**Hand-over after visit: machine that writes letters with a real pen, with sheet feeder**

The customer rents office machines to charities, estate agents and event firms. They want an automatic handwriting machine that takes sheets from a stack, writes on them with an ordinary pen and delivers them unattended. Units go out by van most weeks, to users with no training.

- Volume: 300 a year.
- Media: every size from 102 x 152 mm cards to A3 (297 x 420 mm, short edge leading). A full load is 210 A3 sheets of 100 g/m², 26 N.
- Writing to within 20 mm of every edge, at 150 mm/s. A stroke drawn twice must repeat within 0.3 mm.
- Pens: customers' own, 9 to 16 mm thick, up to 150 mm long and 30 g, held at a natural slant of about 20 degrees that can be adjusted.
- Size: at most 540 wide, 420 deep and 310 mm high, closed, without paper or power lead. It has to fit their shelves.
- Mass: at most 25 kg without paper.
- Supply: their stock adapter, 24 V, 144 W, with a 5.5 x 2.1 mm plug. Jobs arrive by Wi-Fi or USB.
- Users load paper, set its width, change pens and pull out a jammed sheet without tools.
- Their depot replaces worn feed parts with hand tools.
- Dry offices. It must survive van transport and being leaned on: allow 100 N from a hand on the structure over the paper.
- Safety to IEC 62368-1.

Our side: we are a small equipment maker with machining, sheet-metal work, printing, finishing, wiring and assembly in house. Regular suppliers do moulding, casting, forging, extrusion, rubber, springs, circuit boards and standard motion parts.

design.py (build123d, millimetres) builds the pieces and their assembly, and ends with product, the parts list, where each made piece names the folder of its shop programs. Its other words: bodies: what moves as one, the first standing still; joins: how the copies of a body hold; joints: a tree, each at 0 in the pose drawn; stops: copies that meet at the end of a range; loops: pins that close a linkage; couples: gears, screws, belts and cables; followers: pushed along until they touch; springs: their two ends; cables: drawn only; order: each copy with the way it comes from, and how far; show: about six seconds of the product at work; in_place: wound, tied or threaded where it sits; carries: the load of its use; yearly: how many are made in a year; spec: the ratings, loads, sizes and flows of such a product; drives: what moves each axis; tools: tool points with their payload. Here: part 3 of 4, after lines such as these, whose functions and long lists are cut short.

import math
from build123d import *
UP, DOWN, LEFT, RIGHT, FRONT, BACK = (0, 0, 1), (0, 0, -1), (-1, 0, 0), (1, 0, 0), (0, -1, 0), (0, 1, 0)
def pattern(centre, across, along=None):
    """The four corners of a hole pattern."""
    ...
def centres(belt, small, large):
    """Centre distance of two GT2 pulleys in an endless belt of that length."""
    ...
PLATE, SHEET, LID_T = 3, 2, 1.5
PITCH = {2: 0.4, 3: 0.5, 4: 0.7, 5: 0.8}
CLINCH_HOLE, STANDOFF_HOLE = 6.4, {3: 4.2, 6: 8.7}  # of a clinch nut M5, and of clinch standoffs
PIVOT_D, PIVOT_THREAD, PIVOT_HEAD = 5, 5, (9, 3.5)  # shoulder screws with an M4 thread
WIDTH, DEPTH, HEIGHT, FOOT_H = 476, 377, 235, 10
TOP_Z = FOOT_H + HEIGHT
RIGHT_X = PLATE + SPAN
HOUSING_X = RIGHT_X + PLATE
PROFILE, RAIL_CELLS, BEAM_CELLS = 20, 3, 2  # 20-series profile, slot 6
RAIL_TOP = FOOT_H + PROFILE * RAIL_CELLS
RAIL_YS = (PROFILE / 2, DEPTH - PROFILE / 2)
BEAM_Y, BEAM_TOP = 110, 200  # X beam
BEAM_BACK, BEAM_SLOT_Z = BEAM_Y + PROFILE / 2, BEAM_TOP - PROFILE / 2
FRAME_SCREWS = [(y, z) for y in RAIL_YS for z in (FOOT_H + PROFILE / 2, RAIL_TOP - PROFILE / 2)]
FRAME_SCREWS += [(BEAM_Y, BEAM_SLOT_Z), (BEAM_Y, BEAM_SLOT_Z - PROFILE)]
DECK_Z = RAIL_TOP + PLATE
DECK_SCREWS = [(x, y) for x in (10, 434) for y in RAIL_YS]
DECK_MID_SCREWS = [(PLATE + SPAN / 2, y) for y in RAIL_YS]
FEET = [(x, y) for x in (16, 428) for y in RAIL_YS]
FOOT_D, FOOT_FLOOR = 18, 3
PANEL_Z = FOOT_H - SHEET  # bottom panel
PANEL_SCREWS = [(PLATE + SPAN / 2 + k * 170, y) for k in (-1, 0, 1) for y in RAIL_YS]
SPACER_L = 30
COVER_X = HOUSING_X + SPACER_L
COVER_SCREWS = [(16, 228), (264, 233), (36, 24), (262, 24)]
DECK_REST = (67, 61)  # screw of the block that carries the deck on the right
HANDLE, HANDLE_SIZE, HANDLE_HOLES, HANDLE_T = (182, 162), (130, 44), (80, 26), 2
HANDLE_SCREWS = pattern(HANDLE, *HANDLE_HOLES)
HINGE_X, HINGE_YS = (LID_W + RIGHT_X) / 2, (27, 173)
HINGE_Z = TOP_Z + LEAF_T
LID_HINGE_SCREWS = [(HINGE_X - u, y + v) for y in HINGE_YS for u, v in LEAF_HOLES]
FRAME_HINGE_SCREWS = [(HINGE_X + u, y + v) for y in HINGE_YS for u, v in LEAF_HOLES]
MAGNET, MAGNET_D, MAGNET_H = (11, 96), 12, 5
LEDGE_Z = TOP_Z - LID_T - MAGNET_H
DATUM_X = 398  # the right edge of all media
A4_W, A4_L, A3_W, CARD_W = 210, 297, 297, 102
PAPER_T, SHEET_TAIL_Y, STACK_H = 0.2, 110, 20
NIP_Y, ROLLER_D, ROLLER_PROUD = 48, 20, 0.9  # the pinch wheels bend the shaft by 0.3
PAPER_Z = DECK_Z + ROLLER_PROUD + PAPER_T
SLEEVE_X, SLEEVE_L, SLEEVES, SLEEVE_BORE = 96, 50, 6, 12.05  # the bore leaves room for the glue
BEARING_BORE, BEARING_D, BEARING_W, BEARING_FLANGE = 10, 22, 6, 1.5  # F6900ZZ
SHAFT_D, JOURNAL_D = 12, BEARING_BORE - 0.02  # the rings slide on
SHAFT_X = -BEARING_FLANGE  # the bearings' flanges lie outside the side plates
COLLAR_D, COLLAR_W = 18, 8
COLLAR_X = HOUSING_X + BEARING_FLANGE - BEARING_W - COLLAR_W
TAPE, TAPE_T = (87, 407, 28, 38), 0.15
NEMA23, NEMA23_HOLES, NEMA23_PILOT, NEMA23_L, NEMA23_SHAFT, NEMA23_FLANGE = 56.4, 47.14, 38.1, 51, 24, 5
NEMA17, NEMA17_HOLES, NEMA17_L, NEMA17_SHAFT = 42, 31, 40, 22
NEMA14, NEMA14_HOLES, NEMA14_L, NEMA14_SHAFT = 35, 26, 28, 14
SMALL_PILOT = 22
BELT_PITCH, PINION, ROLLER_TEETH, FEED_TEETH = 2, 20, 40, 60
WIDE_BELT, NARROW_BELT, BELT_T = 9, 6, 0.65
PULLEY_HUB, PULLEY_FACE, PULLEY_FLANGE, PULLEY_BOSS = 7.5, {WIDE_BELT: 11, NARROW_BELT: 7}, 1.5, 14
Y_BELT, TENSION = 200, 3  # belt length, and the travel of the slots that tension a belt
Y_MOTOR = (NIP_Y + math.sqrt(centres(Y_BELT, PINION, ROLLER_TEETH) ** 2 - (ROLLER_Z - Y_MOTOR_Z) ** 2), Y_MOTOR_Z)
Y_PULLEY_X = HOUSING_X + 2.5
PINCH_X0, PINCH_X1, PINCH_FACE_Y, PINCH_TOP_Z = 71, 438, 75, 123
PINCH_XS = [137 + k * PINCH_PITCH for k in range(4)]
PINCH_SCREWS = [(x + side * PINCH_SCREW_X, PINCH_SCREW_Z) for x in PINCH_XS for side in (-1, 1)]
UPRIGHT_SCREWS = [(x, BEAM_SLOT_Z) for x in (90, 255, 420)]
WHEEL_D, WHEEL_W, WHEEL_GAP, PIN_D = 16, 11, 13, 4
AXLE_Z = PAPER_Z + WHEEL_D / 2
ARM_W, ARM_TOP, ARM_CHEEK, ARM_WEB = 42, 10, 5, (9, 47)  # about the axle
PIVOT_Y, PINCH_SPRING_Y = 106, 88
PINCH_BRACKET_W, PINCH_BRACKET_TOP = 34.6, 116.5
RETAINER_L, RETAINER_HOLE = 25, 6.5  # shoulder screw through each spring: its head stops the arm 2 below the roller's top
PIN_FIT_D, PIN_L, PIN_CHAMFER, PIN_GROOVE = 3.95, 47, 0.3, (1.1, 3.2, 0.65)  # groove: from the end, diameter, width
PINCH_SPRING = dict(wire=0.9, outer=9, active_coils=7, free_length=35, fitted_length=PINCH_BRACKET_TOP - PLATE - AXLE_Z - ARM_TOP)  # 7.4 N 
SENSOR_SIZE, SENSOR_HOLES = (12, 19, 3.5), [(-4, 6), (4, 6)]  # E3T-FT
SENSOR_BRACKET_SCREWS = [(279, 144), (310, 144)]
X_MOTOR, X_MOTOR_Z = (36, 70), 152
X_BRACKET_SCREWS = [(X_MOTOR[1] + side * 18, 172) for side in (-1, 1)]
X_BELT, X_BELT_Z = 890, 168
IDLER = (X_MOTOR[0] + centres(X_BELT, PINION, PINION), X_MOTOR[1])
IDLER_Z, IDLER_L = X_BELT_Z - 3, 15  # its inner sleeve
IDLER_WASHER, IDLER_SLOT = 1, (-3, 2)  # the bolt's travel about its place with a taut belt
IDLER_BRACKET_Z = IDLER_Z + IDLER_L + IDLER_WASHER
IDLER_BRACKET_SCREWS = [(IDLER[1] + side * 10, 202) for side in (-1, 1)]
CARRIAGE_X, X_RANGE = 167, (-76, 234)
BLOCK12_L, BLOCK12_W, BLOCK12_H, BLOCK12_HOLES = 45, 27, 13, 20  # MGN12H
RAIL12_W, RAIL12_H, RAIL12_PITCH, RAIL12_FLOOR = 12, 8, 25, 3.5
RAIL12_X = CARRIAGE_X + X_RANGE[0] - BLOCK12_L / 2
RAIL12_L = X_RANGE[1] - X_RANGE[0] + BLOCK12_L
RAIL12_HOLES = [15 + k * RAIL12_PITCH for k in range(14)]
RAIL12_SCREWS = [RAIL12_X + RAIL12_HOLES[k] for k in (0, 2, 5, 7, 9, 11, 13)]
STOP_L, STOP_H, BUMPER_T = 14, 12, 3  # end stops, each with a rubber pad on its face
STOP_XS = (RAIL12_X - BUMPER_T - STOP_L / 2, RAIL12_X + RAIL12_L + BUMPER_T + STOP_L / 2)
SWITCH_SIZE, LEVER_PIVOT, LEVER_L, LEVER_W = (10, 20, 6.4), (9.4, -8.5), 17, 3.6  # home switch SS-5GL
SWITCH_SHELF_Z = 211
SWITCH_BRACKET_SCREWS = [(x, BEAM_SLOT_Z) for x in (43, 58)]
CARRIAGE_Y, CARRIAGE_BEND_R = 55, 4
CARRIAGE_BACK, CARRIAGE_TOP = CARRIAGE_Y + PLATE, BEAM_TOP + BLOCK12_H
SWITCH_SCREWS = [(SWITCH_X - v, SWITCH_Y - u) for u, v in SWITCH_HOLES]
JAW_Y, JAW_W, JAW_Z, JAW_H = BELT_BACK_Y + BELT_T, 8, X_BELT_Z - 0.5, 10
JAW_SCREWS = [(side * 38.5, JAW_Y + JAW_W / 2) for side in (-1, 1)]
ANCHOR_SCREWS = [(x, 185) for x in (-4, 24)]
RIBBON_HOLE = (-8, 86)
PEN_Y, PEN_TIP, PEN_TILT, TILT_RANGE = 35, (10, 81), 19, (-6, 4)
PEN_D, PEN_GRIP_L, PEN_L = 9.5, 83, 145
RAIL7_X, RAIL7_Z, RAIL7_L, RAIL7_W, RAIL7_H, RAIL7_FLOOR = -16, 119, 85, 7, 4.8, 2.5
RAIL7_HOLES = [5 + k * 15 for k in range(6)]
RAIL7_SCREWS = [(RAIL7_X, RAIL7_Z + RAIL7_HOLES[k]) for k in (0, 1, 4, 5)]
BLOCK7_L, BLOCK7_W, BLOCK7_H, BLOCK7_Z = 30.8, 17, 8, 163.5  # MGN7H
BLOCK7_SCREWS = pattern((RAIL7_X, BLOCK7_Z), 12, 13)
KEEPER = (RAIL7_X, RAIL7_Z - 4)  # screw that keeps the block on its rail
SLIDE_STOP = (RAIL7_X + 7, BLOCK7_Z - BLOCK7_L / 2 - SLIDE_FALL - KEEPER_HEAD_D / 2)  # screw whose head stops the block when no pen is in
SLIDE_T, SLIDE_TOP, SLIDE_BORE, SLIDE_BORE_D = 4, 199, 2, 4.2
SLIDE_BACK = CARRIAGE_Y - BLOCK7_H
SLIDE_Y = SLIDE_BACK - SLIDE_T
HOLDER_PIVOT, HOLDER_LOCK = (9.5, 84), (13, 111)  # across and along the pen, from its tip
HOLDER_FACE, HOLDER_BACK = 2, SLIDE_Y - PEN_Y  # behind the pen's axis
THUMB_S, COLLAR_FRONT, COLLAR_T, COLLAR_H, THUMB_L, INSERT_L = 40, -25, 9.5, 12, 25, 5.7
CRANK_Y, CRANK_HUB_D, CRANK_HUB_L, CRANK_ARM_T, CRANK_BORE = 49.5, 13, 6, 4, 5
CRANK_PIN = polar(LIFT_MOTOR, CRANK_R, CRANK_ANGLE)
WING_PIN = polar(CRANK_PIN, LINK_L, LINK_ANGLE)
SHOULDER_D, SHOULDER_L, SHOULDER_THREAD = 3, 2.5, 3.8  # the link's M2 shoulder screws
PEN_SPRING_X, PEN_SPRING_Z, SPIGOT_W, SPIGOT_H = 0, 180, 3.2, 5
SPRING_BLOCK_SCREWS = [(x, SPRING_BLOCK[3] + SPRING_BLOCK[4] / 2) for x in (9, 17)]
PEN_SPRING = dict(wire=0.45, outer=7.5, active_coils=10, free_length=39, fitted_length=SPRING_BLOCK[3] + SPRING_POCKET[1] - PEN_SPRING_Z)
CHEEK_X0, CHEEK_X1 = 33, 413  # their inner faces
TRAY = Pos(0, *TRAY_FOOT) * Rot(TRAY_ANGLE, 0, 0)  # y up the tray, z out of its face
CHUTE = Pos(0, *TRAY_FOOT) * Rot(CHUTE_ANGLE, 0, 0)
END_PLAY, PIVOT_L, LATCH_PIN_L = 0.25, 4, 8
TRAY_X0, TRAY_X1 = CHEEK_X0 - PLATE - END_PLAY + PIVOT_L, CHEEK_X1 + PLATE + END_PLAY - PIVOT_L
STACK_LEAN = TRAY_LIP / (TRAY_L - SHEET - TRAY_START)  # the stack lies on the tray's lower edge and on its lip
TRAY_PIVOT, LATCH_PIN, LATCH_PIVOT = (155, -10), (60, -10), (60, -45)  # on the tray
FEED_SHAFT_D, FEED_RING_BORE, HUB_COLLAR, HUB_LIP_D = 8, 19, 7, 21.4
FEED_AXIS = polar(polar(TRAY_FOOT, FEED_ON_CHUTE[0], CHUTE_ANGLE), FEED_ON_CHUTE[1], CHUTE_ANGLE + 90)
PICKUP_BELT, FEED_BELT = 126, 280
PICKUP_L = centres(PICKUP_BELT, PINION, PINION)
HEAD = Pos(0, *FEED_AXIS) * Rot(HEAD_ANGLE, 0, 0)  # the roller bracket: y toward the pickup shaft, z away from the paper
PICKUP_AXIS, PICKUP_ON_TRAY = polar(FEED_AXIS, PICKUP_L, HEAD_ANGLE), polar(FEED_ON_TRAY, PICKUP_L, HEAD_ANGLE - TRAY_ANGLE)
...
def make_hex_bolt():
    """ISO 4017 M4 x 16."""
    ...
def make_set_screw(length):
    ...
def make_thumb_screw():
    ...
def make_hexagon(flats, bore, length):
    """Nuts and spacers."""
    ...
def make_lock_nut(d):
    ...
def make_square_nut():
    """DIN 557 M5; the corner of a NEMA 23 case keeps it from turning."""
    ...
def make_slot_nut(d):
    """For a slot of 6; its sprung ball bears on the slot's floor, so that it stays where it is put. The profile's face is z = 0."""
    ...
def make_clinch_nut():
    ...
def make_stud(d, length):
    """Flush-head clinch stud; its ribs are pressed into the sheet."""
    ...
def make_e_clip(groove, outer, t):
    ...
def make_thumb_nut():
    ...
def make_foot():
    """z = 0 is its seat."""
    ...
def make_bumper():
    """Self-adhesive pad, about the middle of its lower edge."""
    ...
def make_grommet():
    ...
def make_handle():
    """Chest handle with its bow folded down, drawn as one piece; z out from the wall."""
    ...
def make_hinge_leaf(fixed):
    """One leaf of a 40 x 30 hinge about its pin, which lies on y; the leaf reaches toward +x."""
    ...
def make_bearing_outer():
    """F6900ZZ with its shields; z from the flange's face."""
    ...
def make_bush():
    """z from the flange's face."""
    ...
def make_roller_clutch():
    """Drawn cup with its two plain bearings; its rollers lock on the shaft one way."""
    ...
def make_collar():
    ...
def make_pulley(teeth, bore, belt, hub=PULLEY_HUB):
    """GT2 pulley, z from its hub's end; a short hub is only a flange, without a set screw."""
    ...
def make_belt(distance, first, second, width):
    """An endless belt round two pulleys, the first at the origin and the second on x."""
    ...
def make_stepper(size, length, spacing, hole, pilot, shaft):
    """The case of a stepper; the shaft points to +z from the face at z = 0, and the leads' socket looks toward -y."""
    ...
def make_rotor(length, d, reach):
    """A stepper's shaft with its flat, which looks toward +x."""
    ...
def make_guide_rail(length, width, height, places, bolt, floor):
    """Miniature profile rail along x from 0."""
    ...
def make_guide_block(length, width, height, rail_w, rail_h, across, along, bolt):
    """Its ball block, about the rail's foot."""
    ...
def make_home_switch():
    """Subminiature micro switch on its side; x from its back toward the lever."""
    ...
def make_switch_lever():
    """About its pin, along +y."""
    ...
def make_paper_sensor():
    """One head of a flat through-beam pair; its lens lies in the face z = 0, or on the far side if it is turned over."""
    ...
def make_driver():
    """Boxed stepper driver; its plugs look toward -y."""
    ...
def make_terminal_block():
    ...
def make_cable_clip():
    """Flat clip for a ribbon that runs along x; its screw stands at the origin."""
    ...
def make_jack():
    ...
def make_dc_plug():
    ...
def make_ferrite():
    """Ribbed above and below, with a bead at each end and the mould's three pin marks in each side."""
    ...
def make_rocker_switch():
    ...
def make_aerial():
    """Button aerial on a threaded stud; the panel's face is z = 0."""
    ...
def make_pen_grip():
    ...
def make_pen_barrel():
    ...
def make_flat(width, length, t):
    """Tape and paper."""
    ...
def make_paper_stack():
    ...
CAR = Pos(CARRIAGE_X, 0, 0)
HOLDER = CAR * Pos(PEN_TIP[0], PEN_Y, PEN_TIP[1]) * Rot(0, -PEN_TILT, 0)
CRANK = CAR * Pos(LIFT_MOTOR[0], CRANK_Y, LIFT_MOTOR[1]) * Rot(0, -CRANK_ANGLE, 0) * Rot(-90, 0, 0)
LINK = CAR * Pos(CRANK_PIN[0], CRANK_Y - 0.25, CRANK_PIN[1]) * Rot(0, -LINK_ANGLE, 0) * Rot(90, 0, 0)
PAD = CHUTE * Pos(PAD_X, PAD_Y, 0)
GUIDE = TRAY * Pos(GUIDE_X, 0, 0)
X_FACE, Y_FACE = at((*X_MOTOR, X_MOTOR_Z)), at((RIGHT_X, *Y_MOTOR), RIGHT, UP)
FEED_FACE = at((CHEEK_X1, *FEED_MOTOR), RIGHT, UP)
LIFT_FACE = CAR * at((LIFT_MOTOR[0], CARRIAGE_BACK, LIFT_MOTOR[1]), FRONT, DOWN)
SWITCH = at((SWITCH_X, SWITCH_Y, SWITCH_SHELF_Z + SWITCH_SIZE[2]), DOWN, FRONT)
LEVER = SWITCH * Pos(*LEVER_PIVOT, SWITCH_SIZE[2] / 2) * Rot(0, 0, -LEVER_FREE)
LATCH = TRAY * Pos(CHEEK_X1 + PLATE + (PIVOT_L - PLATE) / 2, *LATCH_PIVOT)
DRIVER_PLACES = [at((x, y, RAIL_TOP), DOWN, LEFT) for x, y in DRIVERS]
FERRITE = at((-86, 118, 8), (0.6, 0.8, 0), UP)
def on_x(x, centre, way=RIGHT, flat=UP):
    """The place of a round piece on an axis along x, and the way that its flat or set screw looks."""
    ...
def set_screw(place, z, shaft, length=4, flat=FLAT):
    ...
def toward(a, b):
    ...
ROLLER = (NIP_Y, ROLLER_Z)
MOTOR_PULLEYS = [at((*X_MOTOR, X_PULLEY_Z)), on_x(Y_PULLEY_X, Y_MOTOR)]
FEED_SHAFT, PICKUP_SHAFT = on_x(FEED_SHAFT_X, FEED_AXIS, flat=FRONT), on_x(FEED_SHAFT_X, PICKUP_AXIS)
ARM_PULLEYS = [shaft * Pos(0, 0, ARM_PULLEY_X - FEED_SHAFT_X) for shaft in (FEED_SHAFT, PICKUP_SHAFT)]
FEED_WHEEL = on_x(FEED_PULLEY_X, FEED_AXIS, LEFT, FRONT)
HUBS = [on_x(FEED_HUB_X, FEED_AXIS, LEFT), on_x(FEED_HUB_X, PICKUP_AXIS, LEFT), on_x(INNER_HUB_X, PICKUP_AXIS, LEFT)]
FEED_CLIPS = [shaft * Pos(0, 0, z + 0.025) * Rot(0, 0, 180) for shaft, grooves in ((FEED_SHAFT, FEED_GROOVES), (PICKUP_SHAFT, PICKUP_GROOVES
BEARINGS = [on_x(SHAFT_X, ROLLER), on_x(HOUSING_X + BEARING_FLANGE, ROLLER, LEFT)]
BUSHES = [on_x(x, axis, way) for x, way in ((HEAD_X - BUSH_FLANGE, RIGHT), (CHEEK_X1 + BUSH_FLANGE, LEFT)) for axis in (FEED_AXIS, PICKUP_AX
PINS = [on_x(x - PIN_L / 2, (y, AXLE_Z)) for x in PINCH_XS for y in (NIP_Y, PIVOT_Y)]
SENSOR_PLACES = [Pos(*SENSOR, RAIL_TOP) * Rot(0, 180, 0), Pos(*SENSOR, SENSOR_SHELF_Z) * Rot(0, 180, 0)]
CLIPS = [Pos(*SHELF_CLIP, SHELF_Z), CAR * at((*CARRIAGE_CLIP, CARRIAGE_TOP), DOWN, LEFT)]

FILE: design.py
M4_NUTS = [at((x, y, RAIL_TOP)) for x, y in DECK_SCREWS] + [at((x, y, FOOT_H), DOWN) for x, y in FEET]
M4_NUTS += [at((x, BEAM_BACK, z), BACK) for x, z in SWITCH_BRACKET_SCREWS + UPRIGHT_SCREWS] + [at((x, BEAM_Y, BEAM_TOP)) for x in STOP_XS]
M3_NUTS = [at((x, y, RAIL_TOP)) for x, y in DECK_MID_SCREWS] + [at((x, BEAM_Y, BEAM_TOP)) for x in RAIL12_SCREWS]
M3_NUTS += [at((x, y, FOOT_H), DOWN) for x, y in PANEL_SCREWS]
CHEEK_FACES = ((CHEEK_X0 - PLATE, LEFT), (CHEEK_X1 + PLATE, RIGHT))
PIVOTS = [TRAY * at((x, *p), way) for x, p, way in ((TRAY_X0, TRAY_PIVOT, LEFT), (TRAY_X1, TRAY_PIVOT, RIGHT), (CHEEK_X1 + PLATE, LATCH_PIVOT, RIGHT))]
SPIGOTS = [TRAY * at((x, y, z), way) for z, way in ((0, DOWN), (BRIDGE_Z - SHEET, UP)) for x, y in TRAY_SPRINGS]

if __name__ == "__main__":
    cap = {size: make_cap_screw(*size) for size in ((2, 4), (2, 5), (2, 6), (2, 10), (3, 5), (3, 6), (3, 8), (3, 14), (5, 12), (5, 30))}
    button = {size: make_button_screw(*size) for size in ((3, 5), (3, 6), (3, 8), (3, 10), (4, 8), (4, 12), (5, 12))}
    sunk = {size: make_countersunk_screw(*size) for size in ((3, 8), (4, 8), (4, 16), (5, 10), (5, 12))}
    clinch_nut, handle, lock_nut = make_clinch_nut(), make_handle(), {d: make_lock_nut(d) for d in (3, 4, 5)}
    base_rail, m4_nut, m3_nut, foot, spacer = make_base_rail(), make_slot_nut(4), make_slot_nut(3), make_foot(), make_hexagon(7, 4, SPACER_L)
    fixed_leaf, lid_leaf, square_nut, idler_washer = make_hinge_leaf(True), make_hinge_leaf(False), make_square_nut(), tube(10, 5.3, IDLER_WASHER)
    outer_ring, inner_ring, sleeve, grub = make_bearing_outer(), tube(13.8, BEARING_BORE, BEARING_W), make_roller_sleeve(), make_set_screw(4)
    main_motor, main_rotor = make_stepper(NEMA23, NEMA23_L, NEMA23_HOLES, 5.1, NEMA23_PILOT, 8), make_rotor(NEMA23_L, 8, NEMA23_SHAFT)
    motor_pulley, arm_pulley = make_pulley(PINION, 8, WIDE_BELT), make_pulley(PINION, FEED_SHAFT_D, NARROW_BELT)
    pinch_bracket, pinch_arm, pinch_pin, wheel_spacer = make_pinch_bracket(), make_pinch_arm(), make_pinch_pin(), make_wheel_spacer()
    wheel, pin_clip, pinch_spring = tube(WHEEL_D, PIN_D, WHEEL_W), make_e_clip(3.2, 7, 0.6), make_spring(PINCH_SPRING)
    end_stop, bumper, washer, link_screw = make_end_stop(), make_bumper(), tube(7, 3.2, 0.5), make_shoulder_screw(SHOULDER_D, SHOULDER_L, 2, SHOULDER_THREAD, (5, 2), 2)
    retainer, pivot_screw, spigot, tray_spring = make_pivot_screw(RETAINER_L), make_pivot_screw(PIVOT_L), tube(STANDOFF_HOLE[6], 6, 8), make_spring(TRAY_SPRING)
    hub, ring, clutch, bush, feed_clip, long_grub = make_roller_hub(), make_rubber_ring(), make_roller_clutch(), make_bush(), make_e_clip(6, 12, 0.7), make_set_screw(6)
    fence_stud, driver_stud, guide_bolt, guide_washer = make_stud(3, 10), make_stud(4, 12), make_hex_bolt(), tube(9, 4.3, GUIDE_WASHER)
    sensor, driver, post, grommet, clip = make_paper_sensor(), make_driver(), tube(STANDOFF_HOLE[3], 3, BOARD_POST_L), make_grommet(), make_cable_clip()

    assembly = Compound(children=[
        Location() * make_left_plate(),  # Left plate-1
        Pos(RIGHT_X, 0, 0) * make_right_plate(),  # Right plate-1
        *[Pos(PLATE, y, (FOOT_H + RAIL_TOP) / 2) * base_rail for y in RAIL_YS],  # Base rail
        Pos(PLATE, BEAM_Y, BEAM_TOP - PROFILE * BEAM_CELLS / 2) * make_x_beam(),  # X beam-1
        *[at((x, y, z), way) * button[5, 12] for x, way in ((0, LEFT), (HOUSING_X, RIGHT)) for y, z in FRAME_SCREWS],  # Frame screw
        *[place * m4_nut for place in M4_NUTS],  # Slot nut M4
        *[place * m3_nut for place in M3_NUTS],  # Slot nut M3
        Pos(0, 0, RAIL_TOP) * make_deck(),  # Deck-1
        *[Pos(x, y, DECK_Z) * sunk[4, 8] for x, y in DECK_SCREWS],  # Deck screw
        *[Pos(x, y, DECK_Z) * sunk[3, 8] for x, y in DECK_MID_SCREWS],  # Deck middle screw
        Pos(RIGHT_X, 0, 0) * make_deck_rest(),  # Deck rest-1
        at((HOUSING_X, *DECK_REST), RIGHT) * button[4, 8],  # Deck rest screw-1
        Pos(TAPE[0], TAPE[2], DECK_Z) * make_flat(TAPE[1] - TAPE[0], TAPE[3] - TAPE[2], TAPE_T),  # Writing strip-1
        Pos(0, 0, PANEL_Z) * make_bottom_panel(),  # Bottom panel-1
        *[at((x, y, PANEL_Z), DOWN) * button[3, 6] for x, y in PANEL_SCREWS],  # Panel screw
        *[Pos(x, y, FOOT_H) * foot for x, y in FEET],  # Foot
        *[at((x, y, FOOT_H - FOOT_FLOOR), DOWN) * button[4, 8] for x, y in FEET],  # Foot screw
        Pos(COVER_X, 0, 0) * make_side_cover(),  # Side cover-1
        *[at((HOUSING_X, y, z), RIGHT) * spacer for y, z in COVER_SCREWS + HANDLE_SCREWS],  # Cover spacer
        *[at((x, y, z), way) * button[4, 8] for x, way in ((RIGHT_X, LEFT), (WIDTH, RIGHT)) for y, z in COVER_SCREWS],  # Cover screw
        *[at((x, *HANDLE), way, ahead) * handle for x, way, ahead in ((0, LEFT, FRONT), (WIDTH, RIGHT, BACK))],  # Handle
        *[at((x, y, z), way) * button[4, 12] for x, way in ((-HANDLE_T, LEFT), (WIDTH + HANDLE_T, RIGHT)) for y, z in HANDLE_SCREWS],  # Handle screw
        *[at((PLATE, y, z), RIGHT) * lock_nut[4] for y, z in HANDLE_SCREWS],  # Handle nut
        *[at((RIGHT_X, y, z), LEFT) * button[4, 8] for y, z in HANDLE_SCREWS],  # Handle spacer screw

        Pos(0, 0, TOP_Z) * make_lid(),  # Lid-1
        Pos(0, 0, TOP_Z - LID_T - PLATE) * make_lid_doubler(),  # Lid doubler-1
        *[Pos(HINGE_X, y, HINGE_Z) * fixed_leaf for y in HINGE_YS],  # Hinge fixed leaf
        *[Pos(HINGE_X, y, HINGE_Z) * Rot(0, 0, 180) * lid_leaf for y in HINGE_YS],  # Hinge lid leaf
        *[Pos(x, y, HINGE_Z) * sunk[5, 12] for x, y in LID_HINGE_SCREWS],  # Hinge screw
        *[Pos(x, y, HINGE_Z) * sunk[5, 10] for x, y in FRAME_HINGE_SCREWS],  # Hinge frame screw
        *[at((x, y, TOP_Z - t), DOWN) * clinch_nut for t, places in ((LID_T + PLATE, LID_HINGE_SCREWS), (PLATE, FRAME_HINGE_SCREWS)) for x, y in places],  # Clinch nut
        Pos(*MAGNET, LEDGE_Z) * tube(MAGNET_D, 4, MAGNET_H),  # Lid magnet-1
        Pos(*MAGNET, TOP_Z) * make_wafer_screw(),  # Magnet screw-1

        on_x(SHAFT_X, ROLLER) * make_drive_shaft(),  # Drive shaft-1
        *[on_x(SLEEVE_X + k * SLEEVE_L, ROLLER) * sleeve for k in range(SLEEVES)],  # Roller sleeve
        *[place * outer_ring for place in BEARINGS],  # Bearing outer ring
        *[place * inner_ring for place in BEARINGS],  # Bearing inner ring
        on_x(COLLAR_X, ROLLER) * make_collar(),  # Shaft collar-1
        set_screw(on_x(COLLAR_X, ROLLER), COLLAR_W / 2, JOURNAL_D, flat=0) * grub,  # Collar set screw-1
        on_x(Y_PULLEY_X, ROLLER) * make_pulley(ROLLER_TEETH, BEARING_BORE, WIDE_BELT),  # Roller pulley-1
        set_screw(on_x(Y_PULLEY_X, ROLLER), PULLEY_HUB / 2, JOURNAL_D, 6) * long_grub,  # Roller set screw-1
        on_x(SHAFT_X, ROLLER, LEFT) * tube(12, 4.3, 1),  # Roller washer-1
        on_x(SHAFT_X - 1, ROLLER, LEFT) * button[4, 8],  # Roller end screw with thread lock-1
        on_x(HOUSING_X + BEARING_FLANGE, ROLLER) * tube(16, BEARING_BORE, 1),  # Roller shim-1
        *[place * main_motor for place in (X_FACE, Y_FACE)],  # Main motor
        *[place * main_rotor for place in (X_FACE, Y_FACE)],  # Main motor shaft
        *[face * Pos(x, y, PLATE) * cap[5, 12] for face in (X_FACE, Y_FACE) for x, y in pattern((0, 0), NEMA23_HOLES)],  # Main motor screw with thread lock
        *[face * at((x, y, -NEMA23_FLANGE), DOWN) * square_nut for face in (X_FACE, Y_FACE) for x, y in pattern((0, 0), NEMA23_HOLES)],  # Main motor nut
        *[place * motor_pulley for place in MOTOR_PULLEYS],  # Motor pulley
        *[set_screw(place, PULLEY_HUB / 2, 8) * grub for place in MOTOR_PULLEYS],  # Motor set screw
        at((Y_PULLEY_X + PULLEY_HUB + 1, *ROLLER), RIGHT, toward(ROLLER, Y_MOTOR)) * make_belt(centres(Y_BELT, PINION, ROLLER_TEETH), ROLLER_TEETH, PINION, WIDE_BELT),  # Y belt-1

        Location() * make_pinch_beam(),  # Pinch beam-1
        *[at((x, BEAM_BACK + PLATE, z), BACK) * button[4, 8] for x, z in UPRIGHT_SCREWS],  # Beam screw
        *[Pos(x, 0, 0) * pinch_bracket for x in PINCH_XS],  # Pinch bracket
        *[at((x, PINCH_FACE_Y, z), FRONT) * button[3, 6] for x, z in PINCH_SCREWS],  # Pinch screw
        *[Pos(x, NIP_Y, AXLE_Z) * pinch_arm for x in PINCH_XS],  # Pinch arm
        *[place * pinch_pin for place in PINS],  # Pinch pin
        *[place * Pos(0, 0, z) * Rot(0, 0, 180) * pin_clip for place in PINS for z in (PIN_GROOVE[0], PIN_L - PIN_GROOVE[0] - PIN_GROOVE[2])],  # Pin clip
        *[on_x(x + way[0] * WHEEL_GAP / 2, (NIP_Y, AXLE_Z), way) * wheel for x in PINCH_XS for way in (LEFT, RIGHT)],  # Pinch wheel
        *[on_x(x - WHEEL_GAP / 2, (NIP_Y, AXLE_Z)) * wheel_spacer for x in PINCH_XS],  # Wheel spacer
        *[Pos(x, PINCH_SPRING_Y, AXLE_Z + ARM_TOP) * pinch_spring for x in PINCH_XS],  # Pinch spring
        *[at((x, PINCH_SPRING_Y, PINCH_BRACKET_TOP - PLATE), DOWN) * retainer for x in PINCH_XS],  # Arm retainer with thread lock
        Location() * make_sensor_bracket(),  # Sensor bracket-1
        *[at((x, BEAM_BACK + 2 * PLATE, z), BACK) * button[3, 6] for x, z in SENSOR_BRACKET_SCREWS],  # Sensor bracket screw
        SENSOR_PLACES[0] * sensor,  # Paper sensor emitter-1
        SENSOR_PLACES[1] * sensor,  # Paper sensor receiver-1
        *[place * Pos(x, y, SENSOR_SIZE[2]) * cap[2, 6] for place in SENSOR_PLACES for x, y in SENSOR_HOLES],  # Sensor screw

        Location() * make_motor_bracket(),  # Motor bracket-1
        Location() * make_idler_bracket(),  # Idler bracket-1
        *[at((x + PLATE, y, z), RIGHT) * button[3, 6] for x, places in ((PLATE, X_BRACKET_SCREWS), (HOUSING_X, IDLER_BRACKET_SCREWS)) for y, z in places],  # Bracket screw with thread lock
        Pos(*IDLER, IDLER_Z + 0.5) * make_pulley(PINION, 7.06, WIDE_BELT, PULLEY_FLANGE),  # Idler wheel-1
        Pos(*IDLER, IDLER_Z) * tube(7, 5.1, IDLER_L),  # Idler sleeve-1
        at((*IDLER, IDLER_Z), DOWN) * cap[5, 30],  # Idler bolt-1
        *[Pos(*IDLER, z) * idler_washer for z in (IDLER_Z + IDLER_L, IDLER_BRACKET_Z + PLATE)],  # Idler washer
        Pos(*IDLER, IDLER_BRACKET_Z + PLATE + IDLER_WASHER) * lock_nut[5],  # Idler nut-1
        Pos(*X_MOTOR, X_BELT_Z) * make_belt(IDLER[0] - X_MOTOR[0], PINION, PINION, WIDE_BELT),  # X belt-1
        Pos(RAIL12_X, BEAM_Y, BEAM_TOP) * make_guide_rail(RAIL12_L, RAIL12_W, RAIL12_H, RAIL12_HOLES, 3, RAIL12_FLOOR),  # X rail-1
        Pos(CARRIAGE_X, BEAM_Y, BEAM_TOP) * make_guide_block(BLOCK12_L, BLOCK12_W, BLOCK12_H, RAIL12_W, RAIL12_H, BLOCK12_HOLES, BLOCK12_HOLES, 3),  # X block-1
        *[Pos(x, BEAM_Y, BEAM_TOP + RAIL12_FLOOR) * cap[3, 8] for x in RAIL12_SCREWS],  # X rail screw
        *[Pos(x, BEAM_Y, BEAM_TOP) * end_stop for x in STOP_XS],  # End stop
        *[Pos(x + way * (STOP_L + BUMPER_T) / 2, BEAM_Y, BEAM_TOP) * bumper for x, way in zip(STOP_XS, (1, -1))],  # Bumper
        *[Pos(x, BEAM_Y, BEAM_TOP + STOP_H) * sunk[4, 16] for x in STOP_XS],  # End stop screw
        Location() * make_switch_bracket(),  # Switch bracket-1
        *[at((x, BEAM_BACK + PLATE, z), BACK) * button[4, 8] for x, z in SWITCH_BRACKET_SCREWS],  # Switch bracket screw
        SWITCH * make_home_switch(),  # Home switch-1
        LEVER * make_switch_lever(),  # Home switch lever-1
        *[Pos(x, y, SWITCH_SHELF_Z + SWITCH_SIZE[2]) * cap[2, 10] for x, y in SWITCH_SCREWS],  # Switch screw

        CAR * make_carriage_plate(),  # Carriage plate-1
        *[CAR * Pos(x, y, CARRIAGE_TOP + PLATE) * cap[3, 6] for x, y in pattern((0, BEAM_Y), BLOCK12_HOLES)],  # Carriage screw
        CAR * make_belt_anchor(),  # Belt anchor-1
        *[CAR * at((x, CARRIAGE_Y, z), FRONT) * button[3, 8] for x, z in ANCHOR_SCREWS],  # Anchor screw
        CAR * Pos(0, JAW_Y, JAW_Z) * make_belt_jaw(),  # Belt jaw-1
        *[CAR * Pos(x, y, JAW_Z + JAW_H) * cap[3, 14] for x, y in JAW_SCREWS],  # Jaw screw
        LIFT_FACE * make_stepper(NEMA14, NEMA14_L, NEMA14_HOLES, 3, SMALL_PILOT, 5),  # Lift motor-1
        CRANK * Pos(0, 0, CARRIAGE_BACK - CRANK_Y) * Rot(0, 180, 0) * make_rotor(NEMA14_L, 5, NEMA14_SHAFT),  # Lift motor shaft-1
        *[LIFT_FACE * Pos(x, y, PLATE) * button[3, 6] for x, y in pattern((0, 0), NEMA14_HOLES)],  # Lift motor screw
        CRANK * make_lift_crank(),  # Lift crank-1
        set_screw(CRANK * Rot(0, 0, 180), CRANK_HUB_L / 2, 5) * grub,  # Crank set screw-1
        LINK * make_lift_link(),  # Lift link-1
        *[CAR * at((x, y, z), way) * link_screw for (x, z), y, way in ((CRANK_PIN, CRANK_Y, FRONT), (WING_PIN, SLIDE_BACK, BACK))],  # Link screw with thread lock
        CAR * at((RAIL7_X, CARRIAGE_Y, RAIL7_Z), FRONT, UP) * make_guide_rail(RAIL7_L, RAIL7_W, RAIL7_H, RAIL7_HOLES, 2, RAIL7_FLOOR),  # Pen rail-1
        CAR * at((RAIL7_X, CARRIAGE_Y, BLOCK7_Z), FRONT, UP) * make_guide_block(BLOCK7_L, BLOCK7_W, BLOCK7_H, RAIL7_W, RAIL7_H, 12, 13, 2),  # Pen block-1
        *[CAR * at((x, CARRIAGE_Y - RAIL7_FLOOR, z), FRONT) * cap[2, 5] for x, z in RAIL7_SCREWS],  # Pen rail screw
        *[CAR * at((x, CARRIAGE_Y, z), FRONT) * cap[3, 5] for x, z in (KEEPER, SLIDE_STOP)],  # Keeper screw
        CAR * make_pen_slide(),  # Pen slide-1
        *[CAR * at((x, SLIDE_Y + SLIDE_BORE, z), FRONT) * cap[2, 4] for x, z in BLOCK7_SCREWS],  # Slide screw
        CAR * make_spring_block(),  # Spring block-1
        *[CAR * at((x, CARRIAGE_BACK, z), BACK) * button[3, 8] for x, z in SPRING_BLOCK_SCREWS],  # Spring block screw
        CAR * Pos(PEN_SPRING_X, SLIDE_Y + SLIDE_T / 2, PEN_SPRING_Z) * make_spring(PEN_SPRING),  # Pen spring-1
        HOLDER * make_pen_holder(),  # Pen holder-1
        *[HOLDER * at((x, HOLDER_FACE, z), FRONT) * washer for x, z in (HOLDER_PIVOT, HOLDER_LOCK)],  # Holder washer
        *[HOLDER * at((x, HOLDER_FACE - 0.5, z), FRONT) * button[3, 10] for x, z in (HOLDER_PIVOT, HOLDER_LOCK)],  # Holder screw
        HOLDER * at((0, COLLAR_FRONT, THUMB_S), FRONT) * turned((1.5, -INSERT_L), (2, -INSERT_L), (2, 0), (1.5, 0)),  # Collar insert-1
        HOLDER * at((0, -PEN_D / 2 - THUMB_L, THUMB_S), FRONT) * make_thumb_screw(),  # Thumb screw-1
        HOLDER * make_pen_grip(),  # Pen-1
        HOLDER * make_pen_barrel(),  # Pen barrel-1

        Pos(CHEEK_X0, 0, 0) * make_left_cheek(),  # Left cheek-1
        Pos(CHEEK_X1, 0, 0) * make_right_cheek(),  # Right cheek-1
        *[Pos(x, y, DECK_Z + PLATE) * button[3, 6] for x, y in CHEEK_SCREWS],  # Cheek foot screw
        *[at((x, y, z), way) * button[3, 6] for x, way in CHEEK_FACES for y, z in CHEEK_HOLES],  # Cheek screw
        CHUTE * make_chute(),  # Chute-1
        FUNNEL * make_funnel(),  # Funnel-1
        TRAY * make_feeder_bridge(),  # Feeder bridge-1
        TRAY * make_tray(),  # Tray-1
        *[place * pivot_screw for place in PIVOTS],  # Pivot screw with thread lock
        *[place * spigot for place in SPIGOTS],  # Spring spigot
        *[TRAY * Pos(x, y, BRIDGE_Z) * tray_spring for x, y in TRAY_SPRINGS],  # Tray spring
        LATCH * make_tray_latch(),  # Tray latch-1
        TRAY * at((TRAY_X1, *LATCH_PIN), RIGHT) * make_pivot_screw(LATCH_PIN_L),  # Latch pin with thread lock-1
        TRAY * Pos(DATUM_X, 0, 0) * make_fence(),  # Fence-1
        *[TRAY * at((x, y, 0), DOWN) * fence_stud for x, y in FENCE_STUDS],  # Fence stud
        *[TRAY * at((x, y, -2 * SHEET), DOWN) * lock_nut[3] for x, y in FENCE_STUDS],  # Fence nut
        GUIDE * make_width_guide(),  # Width guide-1
        *[GUIDE * Pos(-u, GUIDE_Y, GUIDE_SEAT) * guide_bolt for u in GUIDE_BOLTS],  # Guide bolt
        *[GUIDE * at((-u, GUIDE_Y, -SHEET), DOWN) * guide_washer for u in GUIDE_BOLTS],  # Guide washer
        GUIDE * at((-GUIDE_BOLTS[0], GUIDE_Y, -SHEET - GUIDE_WASHER), DOWN) * lock_nut[4],  # Guide nut-1
        GUIDE * at((-GUIDE_BOLTS[1], GUIDE_Y, -SHEET - GUIDE_WASHER), DOWN) * make_thumb_nut(),  # Thumb nut-1
        HEAD * make_roller_bracket(),  # Roller bracket-1
        *[at((CHEEK_X1 + PLATE, y, z), RIGHT) * button[3, 6] for y, z in HEAD_HOLES],  # Roller bracket screw
        *[place * bush for place in BUSHES],  # Bush
        FEED_SHAFT * make_feed_shaft(),  # Feed shaft-1
        PICKUP_SHAFT * make_pickup_shaft(),  # Pickup shaft-1
        *[place * hub for place in HUBS],  # Roller hub
        *[place * clutch for place in HUBS],  # Roller clutch
        *[place * Pos(0, 0, HUB_COLLAR) * ring for place in HUBS],  # Rubber ring
        *[place * feed_clip for place in FEED_CLIPS],  # Roller clip
        *[place * arm_pulley for place in ARM_PULLEYS],  # Arm pulley
        *[set_screw(place, PULLEY_HUB / 2, FEED_SHAFT_D) * grub for place in ARM_PULLEYS],  # Arm set screw
        at((ARM_PULLEY_X + PULLEY_HUB + 0.5, *FEED_AXIS), RIGHT, toward(FEED_AXIS, PICKUP_AXIS)) * make_belt(PICKUP_L, PINION, PINION, NARROW_BELT),  # Pickup belt-1
        PAD * make_pad_housing(),  # Pad housing-1
        PAD * make_pad_carrier(),  # Pad carrier-1
        PAD * PAD_SEAT * make_separation_pad(),  # Separation pad-1
        PAD * Pos(0, 0, PAD_FLOOR_Z) * make_spring(PAD_SPRING),  # Pad spring-1
        *[CHUTE * at((x, y, -PLATE - PAD_EAR), DOWN) * button[3, 6] for x, y in PAD_SCREWS],  # Pad housing screw
        FEED_WHEEL * make_pulley(FEED_TEETH, FEED_SHAFT_D, NARROW_BELT),  # Feed shaft pulley-1
        set_screw(FEED_WHEEL, PULLEY_HUB / 2, FEED_SHAFT_D, 6) * long_grub,  # Feed shaft set screw-1
        FEED_FACE * make_stepper(NEMA17, NEMA17_L, NEMA17_HOLES, 3, SMALL_PILOT, 5),  # Feed motor-1
        FEED_FACE * make_rotor(NEMA17_L, 5, NEMA17_SHAFT),  # Feed motor shaft-1
        *[FEED_FACE * Pos(x, y, PLATE) * button[3, 6] for x, y in pattern((0, 0), NEMA17_HOLES)],  # Feed motor screw
        on_x(FEED_PULLEY_X, FEED_MOTOR, LEFT) * make_pulley(PINION, 5, NARROW_BELT),  # Feed pulley-1
        set_screw(on_x(FEED_PULLEY_X, FEED_MOTOR, LEFT), PULLEY_HUB / 2, 5) * grub,  # Feed set screw-1
        at((FEED_PULLEY_X - PULLEY_HUB - 0.5, *FEED_AXIS), LEFT, BACK) * make_belt(FEED_MOTOR[0] - FEED_AXIS[0], FEED_TEETH, PINION, NARROW_BELT),  # Feed belt-1
        Pos(GUARD_X, 0, 0) * make_belt_guard(),  # Belt guard-1
        *[at((GUARD_X + SHEET, y, z), RIGHT) * button[3, 5] for y, z in GUARD_SCREWS],  # Guard screw

        BOARD * make_main_board(),  # Main board-1
        *[at((x, y, DECK_Z), DOWN) * post for x, y in BOARD_POSTS],  # Board standoff
        *[BOARD * Pos(x, y, BOARD_T) * button[3, 6] for x, y in BOARD_HOLES],  # Board screw
        *[place * driver for place in DRIVER_PLACES],  # Stepper driver
        *[at((x, y, DECK_Z), DOWN) * driver_stud for x, y in DRIVER_STUDS],  # Driver stud
        *[at((x, y, RAIL_TOP - DRIVER_BASE), DOWN) * lock_nut[4] for x, y in DRIVER_STUDS],  # Driver nut
        Pos(*TERMINAL, DECK_Z) * make_terminal_block(),  # Terminal block-1
        *[Pos(x, y, DECK_Z + TERMINAL_SIZE[2] - 2) * button[3, 8] for x, y in TERMINAL_SCREWS],  # Terminal screw
        *[place * grommet for place in (*[Pos(x, y, RAIL_TOP) for x, y in DECK_GROMMETS], *[on_x(RIGHT_X, p) for p in PLATE_GROMMETS], CAR * Pos(*RIBBON_HOLE, CARRIAGE_TOP))],  # Grommet
        Location() * make_ribbon_shelf(),  # Ribbon shelf-1
        *[at((x, BEAM_BACK + PLATE + SHEET, z), BACK) * button[3, 5] for x, z in SHELF_SCREWS],  # Shelf screw
        *[place * clip for place in CLIPS],  # Ribbon clip
        *[place * Pos(0, 0, 3) * button[3, 6] for place in CLIPS],  # Clip screw
        at((0, *JACK), LEFT) * make_jack(),  # Power jack-1
        at((PLATE, *JACK), RIGHT) * make_hexagon(13, 8, 4),  # Jack nut-1
        at((-2, *JACK), LEFT) * make_dc_plug(),  # Power plug-1
        FERRITE * make_ferrite(),  # Lead ferrite-1
        at((0, *POWER_SWITCH), LEFT) * make_rocker_switch(),  # Power switch-1
        at((0, *AERIAL), LEFT) * make_aerial(),  # Aerial-1
        at((PLATE, *AERIAL), RIGHT) * make_hexagon(8, 6.35, 2),  # Aerial nut-1

        Pos(DATUM_X - A4_W, SHEET_TAIL_Y - A4_L, PAPER_Z - PAPER_T) * make_flat(A4_W, A4_L, PAPER_T),  # Paper sheet-1
        TRAY * Pos(DATUM_X - A4_W, 0, 0) * make_paper_stack(),  # Paper stack-1
    ])


# ---- The product
WHITE, BLACK, ZINC = "#e6e8ea paint", "blackened steel", "zinc steel"


def made(material, finish, names, **words):
    return {name: {"folder": name.lower().replace(" ", "_"), "material": material, "finish": finish, **words} for name in names.split(", ")}


def bought(what, finish, names, **words):
    return {name: {"bought": what, "finish": finish, **words} for name in names.split(", ")}


def thread(d, start, end, male=False, pitch=None):
    return {"male": male, "d": d, "pitch": pitch or PITCH[d], "from": list(start), "to": list(end)}


def pivot_screws(length, names):
    return bought(f"shoulder screw {PIVOT_D} x {length}, M4", "stainless steel", names, material="stainless steel", threads=[thread(4, (0, 0, 0), (0, 0, -PIVOT_THREAD), True)])


def grub_thread(z, bore, outer):
    return [thread(3, (outer / 2, 0, z), (bore / 2, 0, z))]


def face_threads(spacing, d, depth):
    return [thread(d, (x, y, 0), (x, y, -depth)) for x, y in pattern((0, 0), spacing)]


def n(name, *numbers):
    """Copies of a piece: n("Foot", 4) is the first four, n("Foot", 3, 4) the third to the fourth."""
    first, last = numbers if len(numbers) == 2 else (1, numbers[0])
    return [f"{name}-{k}" for k in range(first, last + 1)]


def point(place, *p):
    return list((place * Pos(*p)).position)


def way_of(place, way):
    return list(Vector(point(place, *way)) - place.position)


def put(copies, way=UP, travel=30, **words):
    return {"put": [copies] if isinstance(copies, str) else copies, "from": list(way), "travel": travel, **words}


def lead(copies, *moves):
    return {"put": [copies] if isinstance(copies, str) else copies, "path": [list(m) for m in moves]}


def first(copy):
    return {"put": [copy]}


def group(name, *steps):
    return {"group": name, "steps": list(steps)}


def hinge(name, on, moves, place, axis, **words):
    return {"name": name, "type": "hinge", "on": on, "moves": moves, "at": list(place), "axis": list(axis), **words}


def slide(name, on, moves, place, axis, span, **words):
    return {"name": name, "type": "slide", "on": on, "moves": moves, "at": list(place), "axis": list(axis), "range": list(span), **words}


def spring(copy, place, sizes, lower, upper):
    return {"copy": copy, "from": [lower, point(place, 0, 0, 0)], "to": [upper, point(place, 0, 0, sizes["fitted_length"])]}


def stroke(*corners):
    """Pen down, through these places of the carriage and angles of the roller, and pen up."""
    moves = [{"move": {"x": x, "y": y}, "seconds": 0.25, "steady": True} for x, y in corners]
    return [{"move": {"z": PAPER_Z - PEN_TIP[1]}, "seconds": 0.15}, *moves, {"move": {"z": 0}, "seconds": 0.15}]


def cable(d, *stations, carried=0, finish="black rubber"):
    """A station is a point, or a point and the cable's way there; the last `carried` of them ride on the carriage."""
    places = [Vector(s[0] if len(s) == 2 else s) for s in stations]
    ways = [Vector(s[1]) if len(s) == 2 else (places[k + 1] - places[k]).normalized() + (places[k] - places[k - 1]).normalized() for k, s in enumerate(stations)]
    bodies = ["frame"] * (len(stations) - carried) + ["carriage"] * carried
    return {"d": d, "finish": finish, "through": [[body, list(p), list(w.normalized())] for body, p, w in zip(bodies, places, ways)]}


def leaving(place, p, way):
    return point(place, *p), way_of(place, way)


def from_board(plug):
    return leaving(BOARD, (*PLUGS[plug], BOARD_T), UP)


def to_motor(face, size, length):
    return leaving(face, (0, -size / 2 - 4, 4 - length), BACK)


def at_driver(k, x, way):
    return point(DRIVER_PLACES[k], x, -DRIVER_SIZE[1] / 2 - 10, 18), way

def up_through(k, shift=0):
    x, y = DECK_GROMMETS[k]
    return ((x + shift, y, RAIL_TOP - 3), UP), ((x + shift, y, DECK_Z + 3), UP)


def through_plate(k, way):
    return [((RIGHT_X + PLATE / 2 + 4 * step * way[0], *PLATE_GROMMETS[k]), way) for step in (-1, 1)]


TRAY_OUT, TRAY_IN, TRAY_UP = way_of(TRAY, UP), way_of(TRAY, DOWN), way_of(TRAY, BACK)
STACK_UP = way_of(TRAY * Rot(math.degrees(math.atan(STACK_LEAN)), 0, 0), BACK)
CHUTE_OUT, CHUTE_IN, HEAD_IN = way_of(CHUTE, UP), way_of(CHUTE, DOWN), way_of(HEAD, DOWN)
MAIN_MOTOR = "NEMA 23 stepper motor 57 x 51, 1.8 deg, 2.0 A, 0.9 N m, with a keyed 4-pin socket"
FEED_STEPPER = "NEMA 17 stepper motor 42 x 40, 1.8 deg, 1.0 A, 0.4 N m, with a keyed 4-pin socket"
LIFT_STEPPER = "NEMA 14 stepper motor 35 x 28, 1.8 deg, 0.8 A, 0.1 N m, with a keyed 4-pin socket"
HOME_SWITCH = "micro switch SS-5GL with hinge lever, 30 V 3 A"
UNITS = range(1, len(PINCH_XS) + 1)


def pinch_unit(k):
    """Wheels on their axle, the spring, the bracket on its pivot, and last the retainer, which keeps the unit shut."""
    axle, pivot = 2 * k - 1, 2 * k
    return group(f"pinch unit {k}", first(f"Pinch arm-{k}"), put(f"Pinch wheel-{axle}", FRONT), put(f"Wheel spacer-{k}", FRONT), put(f"Pinch wheel-{pivot}", FRONT),
                 put(f"Pinch pin-{axle}", LEFT, 50), put(n("Pin clip", 2 * axle - 1, 2 * axle), UP, 15), put(f"Pinch spring-{k}"), put(f"Pinch bracket-{k}", UP, 45),
                 put(f"Pinch pin-{pivot}", LEFT, 50), put(n("Pin clip", 2 * pivot - 1, 2 * pivot), UP, 15), put(f"Arm retainer with thread lock-{k}", DOWN, 45))


def feed_roller(k):
    """The clutch goes in flush, its arrow the way of the paper."""
    return group(f"roller {k}", first(f"Roller hub-{k}"), put(f"Roller clutch-{k}", RIGHT), put(f"Rubber ring-{k}", LEFT))


product = {
    "name": "Automatic handwriting machine with sheet feeder (pen plotter robot)",
    "yearly": 300,
    "pieces": {
        **made("steel DC01", WHITE, "Left plate, Right plate, Side cover, Deck, Bottom panel, Pinch beam, Pinch bracket, Pinch arm, Sensor bracket, "
                                    "Motor bracket, Idler bracket, Switch bracket, Left cheek, Right cheek, Tray, Tray latch, Chute, Funnel, Fence, Roller bracket, Feeder bridge, Belt guard, Ribbon shelf"),
        **made("aluminium 5052-H32", WHITE, "Lid, Carriage plate"),
        **made("aluminium 5052-H32", "aluminium", "Lid doubler"),
        **made("aluminium 6063-T6", "aluminium", "Base rail"),
        **made("aluminium 6063-T6", "black paint", "X beam"),
        **made("aluminium 6061-T6", "black paint", "Belt anchor, Belt jaw"),
        **made("aluminium 6061-T6", "aluminium", "Spring block, Lift crank, End stop, Deck rest"),
        **made("aluminium 6061-T6", WHITE, "Pen slide"),
        **made("stainless steel 303", "stainless steel", "Drive shaft, Pinch pin, Wheel spacer"),
        **made("hardened shaft steel", "steel", "Feed shaft, Pickup shaft"),
        **made("acetal (POM)", "white plastic", "Roller hub"),
        **made("acetal (POM)", "black plastic", "Lift link"),
        **made("PA12", "white plastic", "Pen holder, Pad carrier, Pad housing, Width guide"),
        **made("rubber NBR", "#a9c08e rubber", "Roller sleeve"),
        **made("rubber EPDM", "grey rubber", "Rubber ring"),
        **made("cork", "#9a7448 rubber", "Separation pad"),
        **made("spring steel", "steel", "Pinch spring, Tray spring, Pad spring, Pen spring"),
        **made("FR4", "green", "Main board"),
        **bought("ISO7380 M5x12", ZINC, "Frame screw"),
        **bought("ISO7380 M4x8", BLACK, "Cover screw, Beam screw, Switch bracket screw, Foot screw, Handle spacer screw, Deck rest screw, Roller end screw with thread lock"),
        **bought("ISO7380 M4x12", BLACK, "Handle screw"),
        **bought("ISO7380 M3x5", BLACK, "Guard screw, Shelf screw"),
        **bought("ISO7380 M3x6", BLACK, "Panel screw, Bracket screw with thread lock, Pinch screw, Sensor bracket screw, Cheek foot screw, Cheek screw, Roller bracket screw, "
                                        "Pad housing screw, Feed motor screw, Board screw, Clip screw"),
        **bought("ISO7380 M3x6", ZINC, "Lift motor screw"),
        **bought("ISO7380 M3x8", BLACK, "Anchor screw, Spring block screw"),
        **bought("ISO7380 M3x8", ZINC, "Terminal screw"),
        **bought("ISO7380 M3x10", ZINC, "Holder screw"),
        **bought("ISO10642 M3x8", ZINC, "Deck middle screw"),
        **bought("ISO10642 M4x8", BLACK, "Deck screw"),
        **bought("ISO10642 M4x16", BLACK, "End stop screw"),
        **bought("ISO10642 M5x12", BLACK, "Hinge screw"),
        **bought("ISO10642 M5x10", BLACK, "Hinge frame screw"),
        **bought("ISO4762 M2x4", BLACK, "Slide screw"),
        **bought("ISO4762 M2x5", BLACK, "Pen rail screw"),
        **bought("ISO4762 M2x6", BLACK, "Sensor screw"),
        **bought("ISO4762 M2x10", BLACK, "Switch screw"),
        **bought("ISO4762 M3x5", BLACK, "Keeper screw"),
        **bought("ISO4762 M3x6", BLACK, "Carriage screw"),
        **bought("ISO4762 M3x8", BLACK, "X rail screw"),
        **bought("ISO4762 M3x14", BLACK, "Jaw screw"),
        **bought("ISO4762 M5x12", BLACK, "Main motor screw with thread lock"),
        **bought("ISO4762 M5x30", BLACK, "Idler bolt"),
        # The set screws in metal, and the screws of carriage, rails and pen slide, go in with thread lock.
        **bought("ISO4026 M3x4", BLACK, "Collar set screw, Motor set screw, Crank set screw, Arm set screw, Feed set screw"),
        **bought("ISO4026 M3x6", BLACK, "Roller set screw, Feed shaft set screw"),
        **bought("ISO4017 M4x16", ZINC, "Guide bolt"),
        **bought("ISO10511 M3", ZINC, "Fence nut"),
        **bought("ISO10511 M4", ZINC, "Guide nut, Driver nut, Handle nut"),
        **bought("ISO7040 M5", ZINC, "Idler nut"),
        **bought("ISO4035 M8x1", ZINC, "Jack nut"),
        **bought("ISO7089 M3", ZINC, "Holder washer"),
        **bought("ISO7089 M5", ZINC, "Idler washer"),
        **bought("DIN6799 3.2", ZINC, "Pin clip"),
        **bought("DIN6799 6", ZINC, "Roller clip"),
        **bought("NYLON M4", "white plastic", "Guide washer"),
        **bought("DIN466 M4", ZINC, "Thumb nut"),
        **bought("CLINCH M5", ZINC, "Clinch nut"),
        **bought(f"STANDOFF M3x{BOARD_POST_L}", ZINC, "Board standoff"),
        **bought("STANDOFF M6x8", ZINC, "Spring spigot"),
        **bought("STUD M3x10", ZINC, "Fence stud"),
        **bought("STUD M4x12", ZINC, "Driver stud"),
        **bought(f"INSERT M3x{INSERT_L}", "brass", "Collar insert"),
        **bought("JACK 5.5x2.1", "black plastic", "Power jack"),
        **bought("SWITCH rocker", "black plastic", "Power switch"),
        **bought("wafer head screw M4 x 6", ZINC, "Magnet screw", material="steel", threads=[thread(4, (0, 0, 0), (0, 0, -6), True)]),
        **bought("shoulder screw 3 x 2.5, M2", "stainless steel", "Link screw with thread lock", material="stainless steel", threads=[thread(2, (0, 0, 0), (0, 0, -SHOULDER_THREAD), True)]),
        **pivot_screws(PIVOT_L, "Pivot screw with thread lock"),
        **pivot_screws(LATCH_PIN_L, "Latch pin with thread lock"),
        **pivot_screws(RETAINER_L, "Arm retainer with thread lock"),
        **bought("square nut DIN 557 M5", ZINC, "Main motor nut", material="steel", threads=[thread(5, (0, 0, 0), (0, 0, 4))]),
        **bought("knurled thumb screw M3 x 25", "nickel", "Thumb screw", material="brass", threads=[thread(3, (0, 0, 0), (0, 0, -THUMB_L), True)]),
        **bought("roll-in T-slot nut M4 with spring ball, slot 6", ZINC, "Slot nut M4", material="steel", threads=[thread(4, (0, 0, -0.8), (0, 0, -5.2))]),
        **bought("roll-in T-slot nut M3 with spring ball, slot 6", ZINC, "Slot nut M3", material="steel", threads=[thread(3, (0, 0, -0.8), (0, 0, -5.2))]),
        **bought("hexagon spacer M4 x 30, female both ends", "brass", "Cover spacer", material="brass", threads=[thread(4, (0, 0, 0), (0, 0, SPACER_L))]),
        **bought("pot magnet 12 x 5, M4 female", "nickel", "Lid magnet", material="steel", threads=[thread(4, (0, 0, MAGNET_H), (0, 0, 0))]),
        **bought("rubber foot 18 x 10 with steel washer", "black rubber", "Foot", material="rubber"),
        **bought("folding chest handle 130 x 44, for four M4 screws", BLACK, "Handle", material="steel"),
        **bought("wide washer M4, 12 x 1", ZINC, "Roller washer", material="steel"),
        **bought("shim ring 10 x 16 x 1", "steel", "Roller shim", material="steel"),
        **bought("self-adhesive rubber pad 20 x 12 x 3", "black rubber", "Bumper", material="rubber"),
        **bought("rubber grommet 14 x 10 for 3 mm plate", "black rubber", "Grommet", material="rubber"),
        **bought("zinc hinge 40 x 30", "#b4b6ba paint", "Hinge fixed leaf, Hinge lid leaf", material="zinc"),
        **bought(f"self-adhesive PTFE glass tape 10 x {TAPE_T}", "#7a4a2c plastic", "Writing strip", material="glass cloth", flexible=True),
        **bought("flanged ball bearing F6900ZZ 10 x 22 x 6", "steel", "Bearing outer ring, Bearing inner ring", material="steel"),
        **bought("flanged polymer bush GFM-0810-05, 8 x 10 x 5.5", "#3a3c3e plastic", "Bush", material="PA6"),
        **bought("one-way roller clutch with plain bearings HFL0822-KF-R, 8 x 12 x 22, knurled", "steel", "Roller clutch", material="steel", grams=7),
        **bought("shaft collar 10 x 18 x 8", ZINC, "Shaft collar", material="steel", threads=grub_thread(COLLAR_W / 2, BEARING_BORE, COLLAR_D)),
        **bought("plotter pinch roller 4 x 11 x 16, polyurethane on a brass hub", "black plastic", "Pinch wheel", grams=4),
        **bought(MAIN_MOTOR, "black paint", "Main motor", material="steel", grams=675),
        **bought(MAIN_MOTOR, "steel", "Main motor shaft", material="steel", grams=27),
        **bought(FEED_STEPPER, "black paint", "Feed motor", material="steel", grams=270, threads=face_threads(NEMA17_HOLES, 3, 4.5)),
        **bought(FEED_STEPPER, "steel", "Feed motor shaft", material="steel", grams=9),
        **bought(LIFT_STEPPER, "#77746c paint", "Lift motor", material="steel", grams=115, threads=face_threads(NEMA14_HOLES, 3, 4.5)),
        **bought(LIFT_STEPPER, "steel", "Lift motor shaft", material="steel", grams=5),
        **bought("GT2 pulley 20 teeth, bore 8, for 9 mm belt", "aluminium", "Motor pulley", material="aluminium", threads=grub_thread(PULLEY_HUB / 2, 8, 18)),
        **bought("GT2 pulley 40 teeth, bore 10, for 9 mm belt", "aluminium", "Roller pulley", material="aluminium", threads=grub_thread(PULLEY_HUB / 2, BEARING_BORE, 28)),
        **bought("GT2 pulley 20 teeth, bore 8, for 6 mm belt", "aluminium", "Arm pulley", material="aluminium", threads=grub_thread(PULLEY_HUB / 2, 8, 16)),
        **bought("GT2 pulley 20 teeth, bore 5, for 6 mm belt", "aluminium", "Feed pulley", material="aluminium", threads=grub_thread(PULLEY_HUB / 2, 5, 16)),
        **bought("GT2 pulley 60 teeth, bore 8, for 6 mm belt", "aluminium", "Feed shaft pulley", material="aluminium", threads=grub_thread(PULLEY_HUB / 2, 8, 2 * PULLEY_BOSS)),
        **bought("GT2 idler 20 teeth with two ball bearings, bore 5", "aluminium", "Idler wheel, Idler sleeve", material="aluminium"),
        **bought(f"endless GT2 belt {X_BELT} x 9", "black rubber", "X belt", material="rubber"),
        **bought(f"endless GT2 belt {Y_BELT} x 9", "black rubber", "Y belt", material="rubber"),
        **bought(f"endless GT2 belt {FEED_BELT} x 6", "black rubber", "Feed belt", material="rubber"),
        **bought(f"endless GT2 belt {PICKUP_BELT} x 6", "black rubber", "Pickup belt", material="rubber"),
        **bought("profile rail MGN12 x 355 with MGN12H block", "steel", "X rail", material="steel", grams=230),
        **bought("profile rail MGN12 x 355 with MGN12H block", "steel", "X block", material="steel", grams=54,
                 threads=[thread(3, (x, y, BLOCK12_H), (x, y, BLOCK12_H - 3.7)) for x, y in pattern((0, 0), BLOCK12_HOLES)]),
        **bought("profile rail MGN7 x 85 with MGN7H block", "steel", "Pen rail", material="steel", grams=19),
        **bought("profile rail MGN7 x 85 with MGN7H block", "steel", "Pen block", material="steel", grams=15,
                 threads=[thread(2, (x, y, BLOCK7_H), (x, y, BLOCK7_H - 2.7)) for x, y in pattern((0, 0), 13, 12)]),
        **bought(HOME_SWITCH, "black plastic", "Home switch", material="PBT"),
        **bought(HOME_SWITCH, "stainless steel", "Home switch lever", material="stainless steel"),
        **bought("through-beam photo sensor E3T-FT, flat heads, 24 V 20 mA, NPN", "black plastic", "Paper sensor emitter, Paper sensor receiver", grams=6),
        **bought("stepper driver DM542, 20 to 50 V, 4.2 A peak", "black paint", "Stepper driver", grams=230),
        **bought("terminal block 4-way, 3.81 pitch, 8 A, with flanges", "#3c8a52 plastic", "Terminal block", grams=6),
        **bought("nylon flat cable clip 10", "white plastic", "Ribbon clip", material="PA6"),
        **bought("DC plug 5.5 x 2.1 of the 24 V 6 A adapter's lead", "black plastic", "Power plug", grams=8),
        **bought("moulded ferrite of the adapter's lead", "black plastic", "Lead ferrite", grams=25),
        **bought("Wi-Fi button aerial with 1/4-36 stud and u.FL lead", "black plastic", "Aerial", grams=6, threads=[thread(6.35, (0, 0, 0), (0, 0, -9), True, 0.706)]),
        **bought("SMA nut 1/4-36", "brass", "Aerial nut", material="brass", threads=[thread(6.35, (0, 0, 0), (0, 0, 2), False, 0.706)]),
        **bought("gel pen 9.5 x 145", "#232830 plastic", "Pen", grams=7),
        **bought("gel pen 9.5 x 145", "#c4c8cc plastic", "Pen barrel", grams=4),
        **bought("A4 sheet", "#e4e4f6 paint", "Paper sheet", material="paper", grams=6),
        **bought("stack of A4 sheets", "#e4e4f6 paint", "Paper stack", material="paper", grams=950, prop=True),
    },
    "bodies": {
        "frame": ["Left plate-1"],
        "lid": ["Lid-1", "Lid doubler-1", *n("Hinge lid leaf", 2), *n("Hinge screw", 4), *n("Clinch nut", 4), "Lid magnet-1", "Magnet screw-1"],
        "drive roller": ["Drive shaft-1", *n("Roller sleeve", SLEEVES), *n("Bearing inner ring", 2), "Shaft collar-1", "Collar set screw-1", "Roller pulley-1", "Roller set screw-1",
                         "Roller washer-1", "Roller end screw with thread lock-1", "Roller shim-1"],
        "x rotor": ["Main motor shaft-1", "Motor pulley-1", "Motor set screw-1"],
        "y rotor": ["Main motor shaft-2", "Motor pulley-2", "Motor set screw-2"],
        "x idler": ["Idler wheel-1"],
        "home lever": ["Home switch lever-1"],
        "carriage": ["Carriage plate-1", "X block-1", *n("Carriage screw", 4), "Belt anchor-1", *n("Anchor screw", 2), "Belt jaw-1", *n("Jaw screw", 2), "Lift motor-1",
                     *n("Lift motor screw", 4), "Pen rail-1", *n("Pen rail screw", 4), *n("Keeper screw", 2), "Spring block-1", *n("Spring block screw", 2), "Pen spring-1",
                     "Ribbon clip-2", "Clip screw-2", "Grommet-6"],
        "lift crank": ["Lift crank-1", "Lift motor shaft-1", "Crank set screw-1", "Link screw with thread lock-1"],
        "lift link": ["Lift link-1"],
        "pen slide": ["Pen slide-1", "Pen block-1", *n("Slide screw", 4), "Link screw with thread lock-2", *n("Holder screw", 2), *n("Holder washer", 2)],
        "pen holder": ["Pen holder-1", "Collar insert-1", "Thumb screw-1", "Pen-1", "Pen barrel-1"],
        # The pins float between their clips, and each wheel and spacer turns by itself
        **{f"pinch arm {k}": [f"Pinch arm-{k}", *n("Pinch pin", 2 * k - 1, 2 * k), *n("Pin clip", 4 * k - 3, 4 * k)] for k in UNITS},
        **{f"pinch wheels {k}": [*n("Pinch wheel", 2 * k - 1, 2 * k), f"Wheel spacer-{k}"] for k in UNITS},
        # Each roller has its own clutch: it locks when the shaft drives, and lets that roller alone run ahead when the nip pulls the sheet,
        # so that shafts, belt and the rollers on the next sheet stand still. The clutches are drawn locked, each as one piece
        "feed shaft": ["Feed shaft-1", "Roller clip-1", "Roller clutch-1", "Roller hub-1", "Rubber ring-1", "Arm pulley-1", "Arm set screw-1", "Feed shaft pulley-1", "Feed shaft set screw-1"],
        "feed rotor": ["Feed motor shaft-1", "Feed pulley-1", "Feed set screw-1"],
        "pickup shaft": ["Pickup shaft-1", *n("Roller clip", 2, 4), *n("Roller clutch", 2, 3), *n("Roller hub", 2, 3), *n("Rubber ring", 2, 3), "Arm pulley-2", "Arm set screw-2"],
        "tray": ["Tray-1", *n("Pivot screw with thread lock", 2), "Latch pin with thread lock-1", *n("Spring spigot", 2), "Fence-1", *n("Fence stud", 2), *n("Fence nut", 2)],
        "tray latch": ["Tray latch-1"],
        "pad": ["Pad carrier-1", "Separation pad-1"],
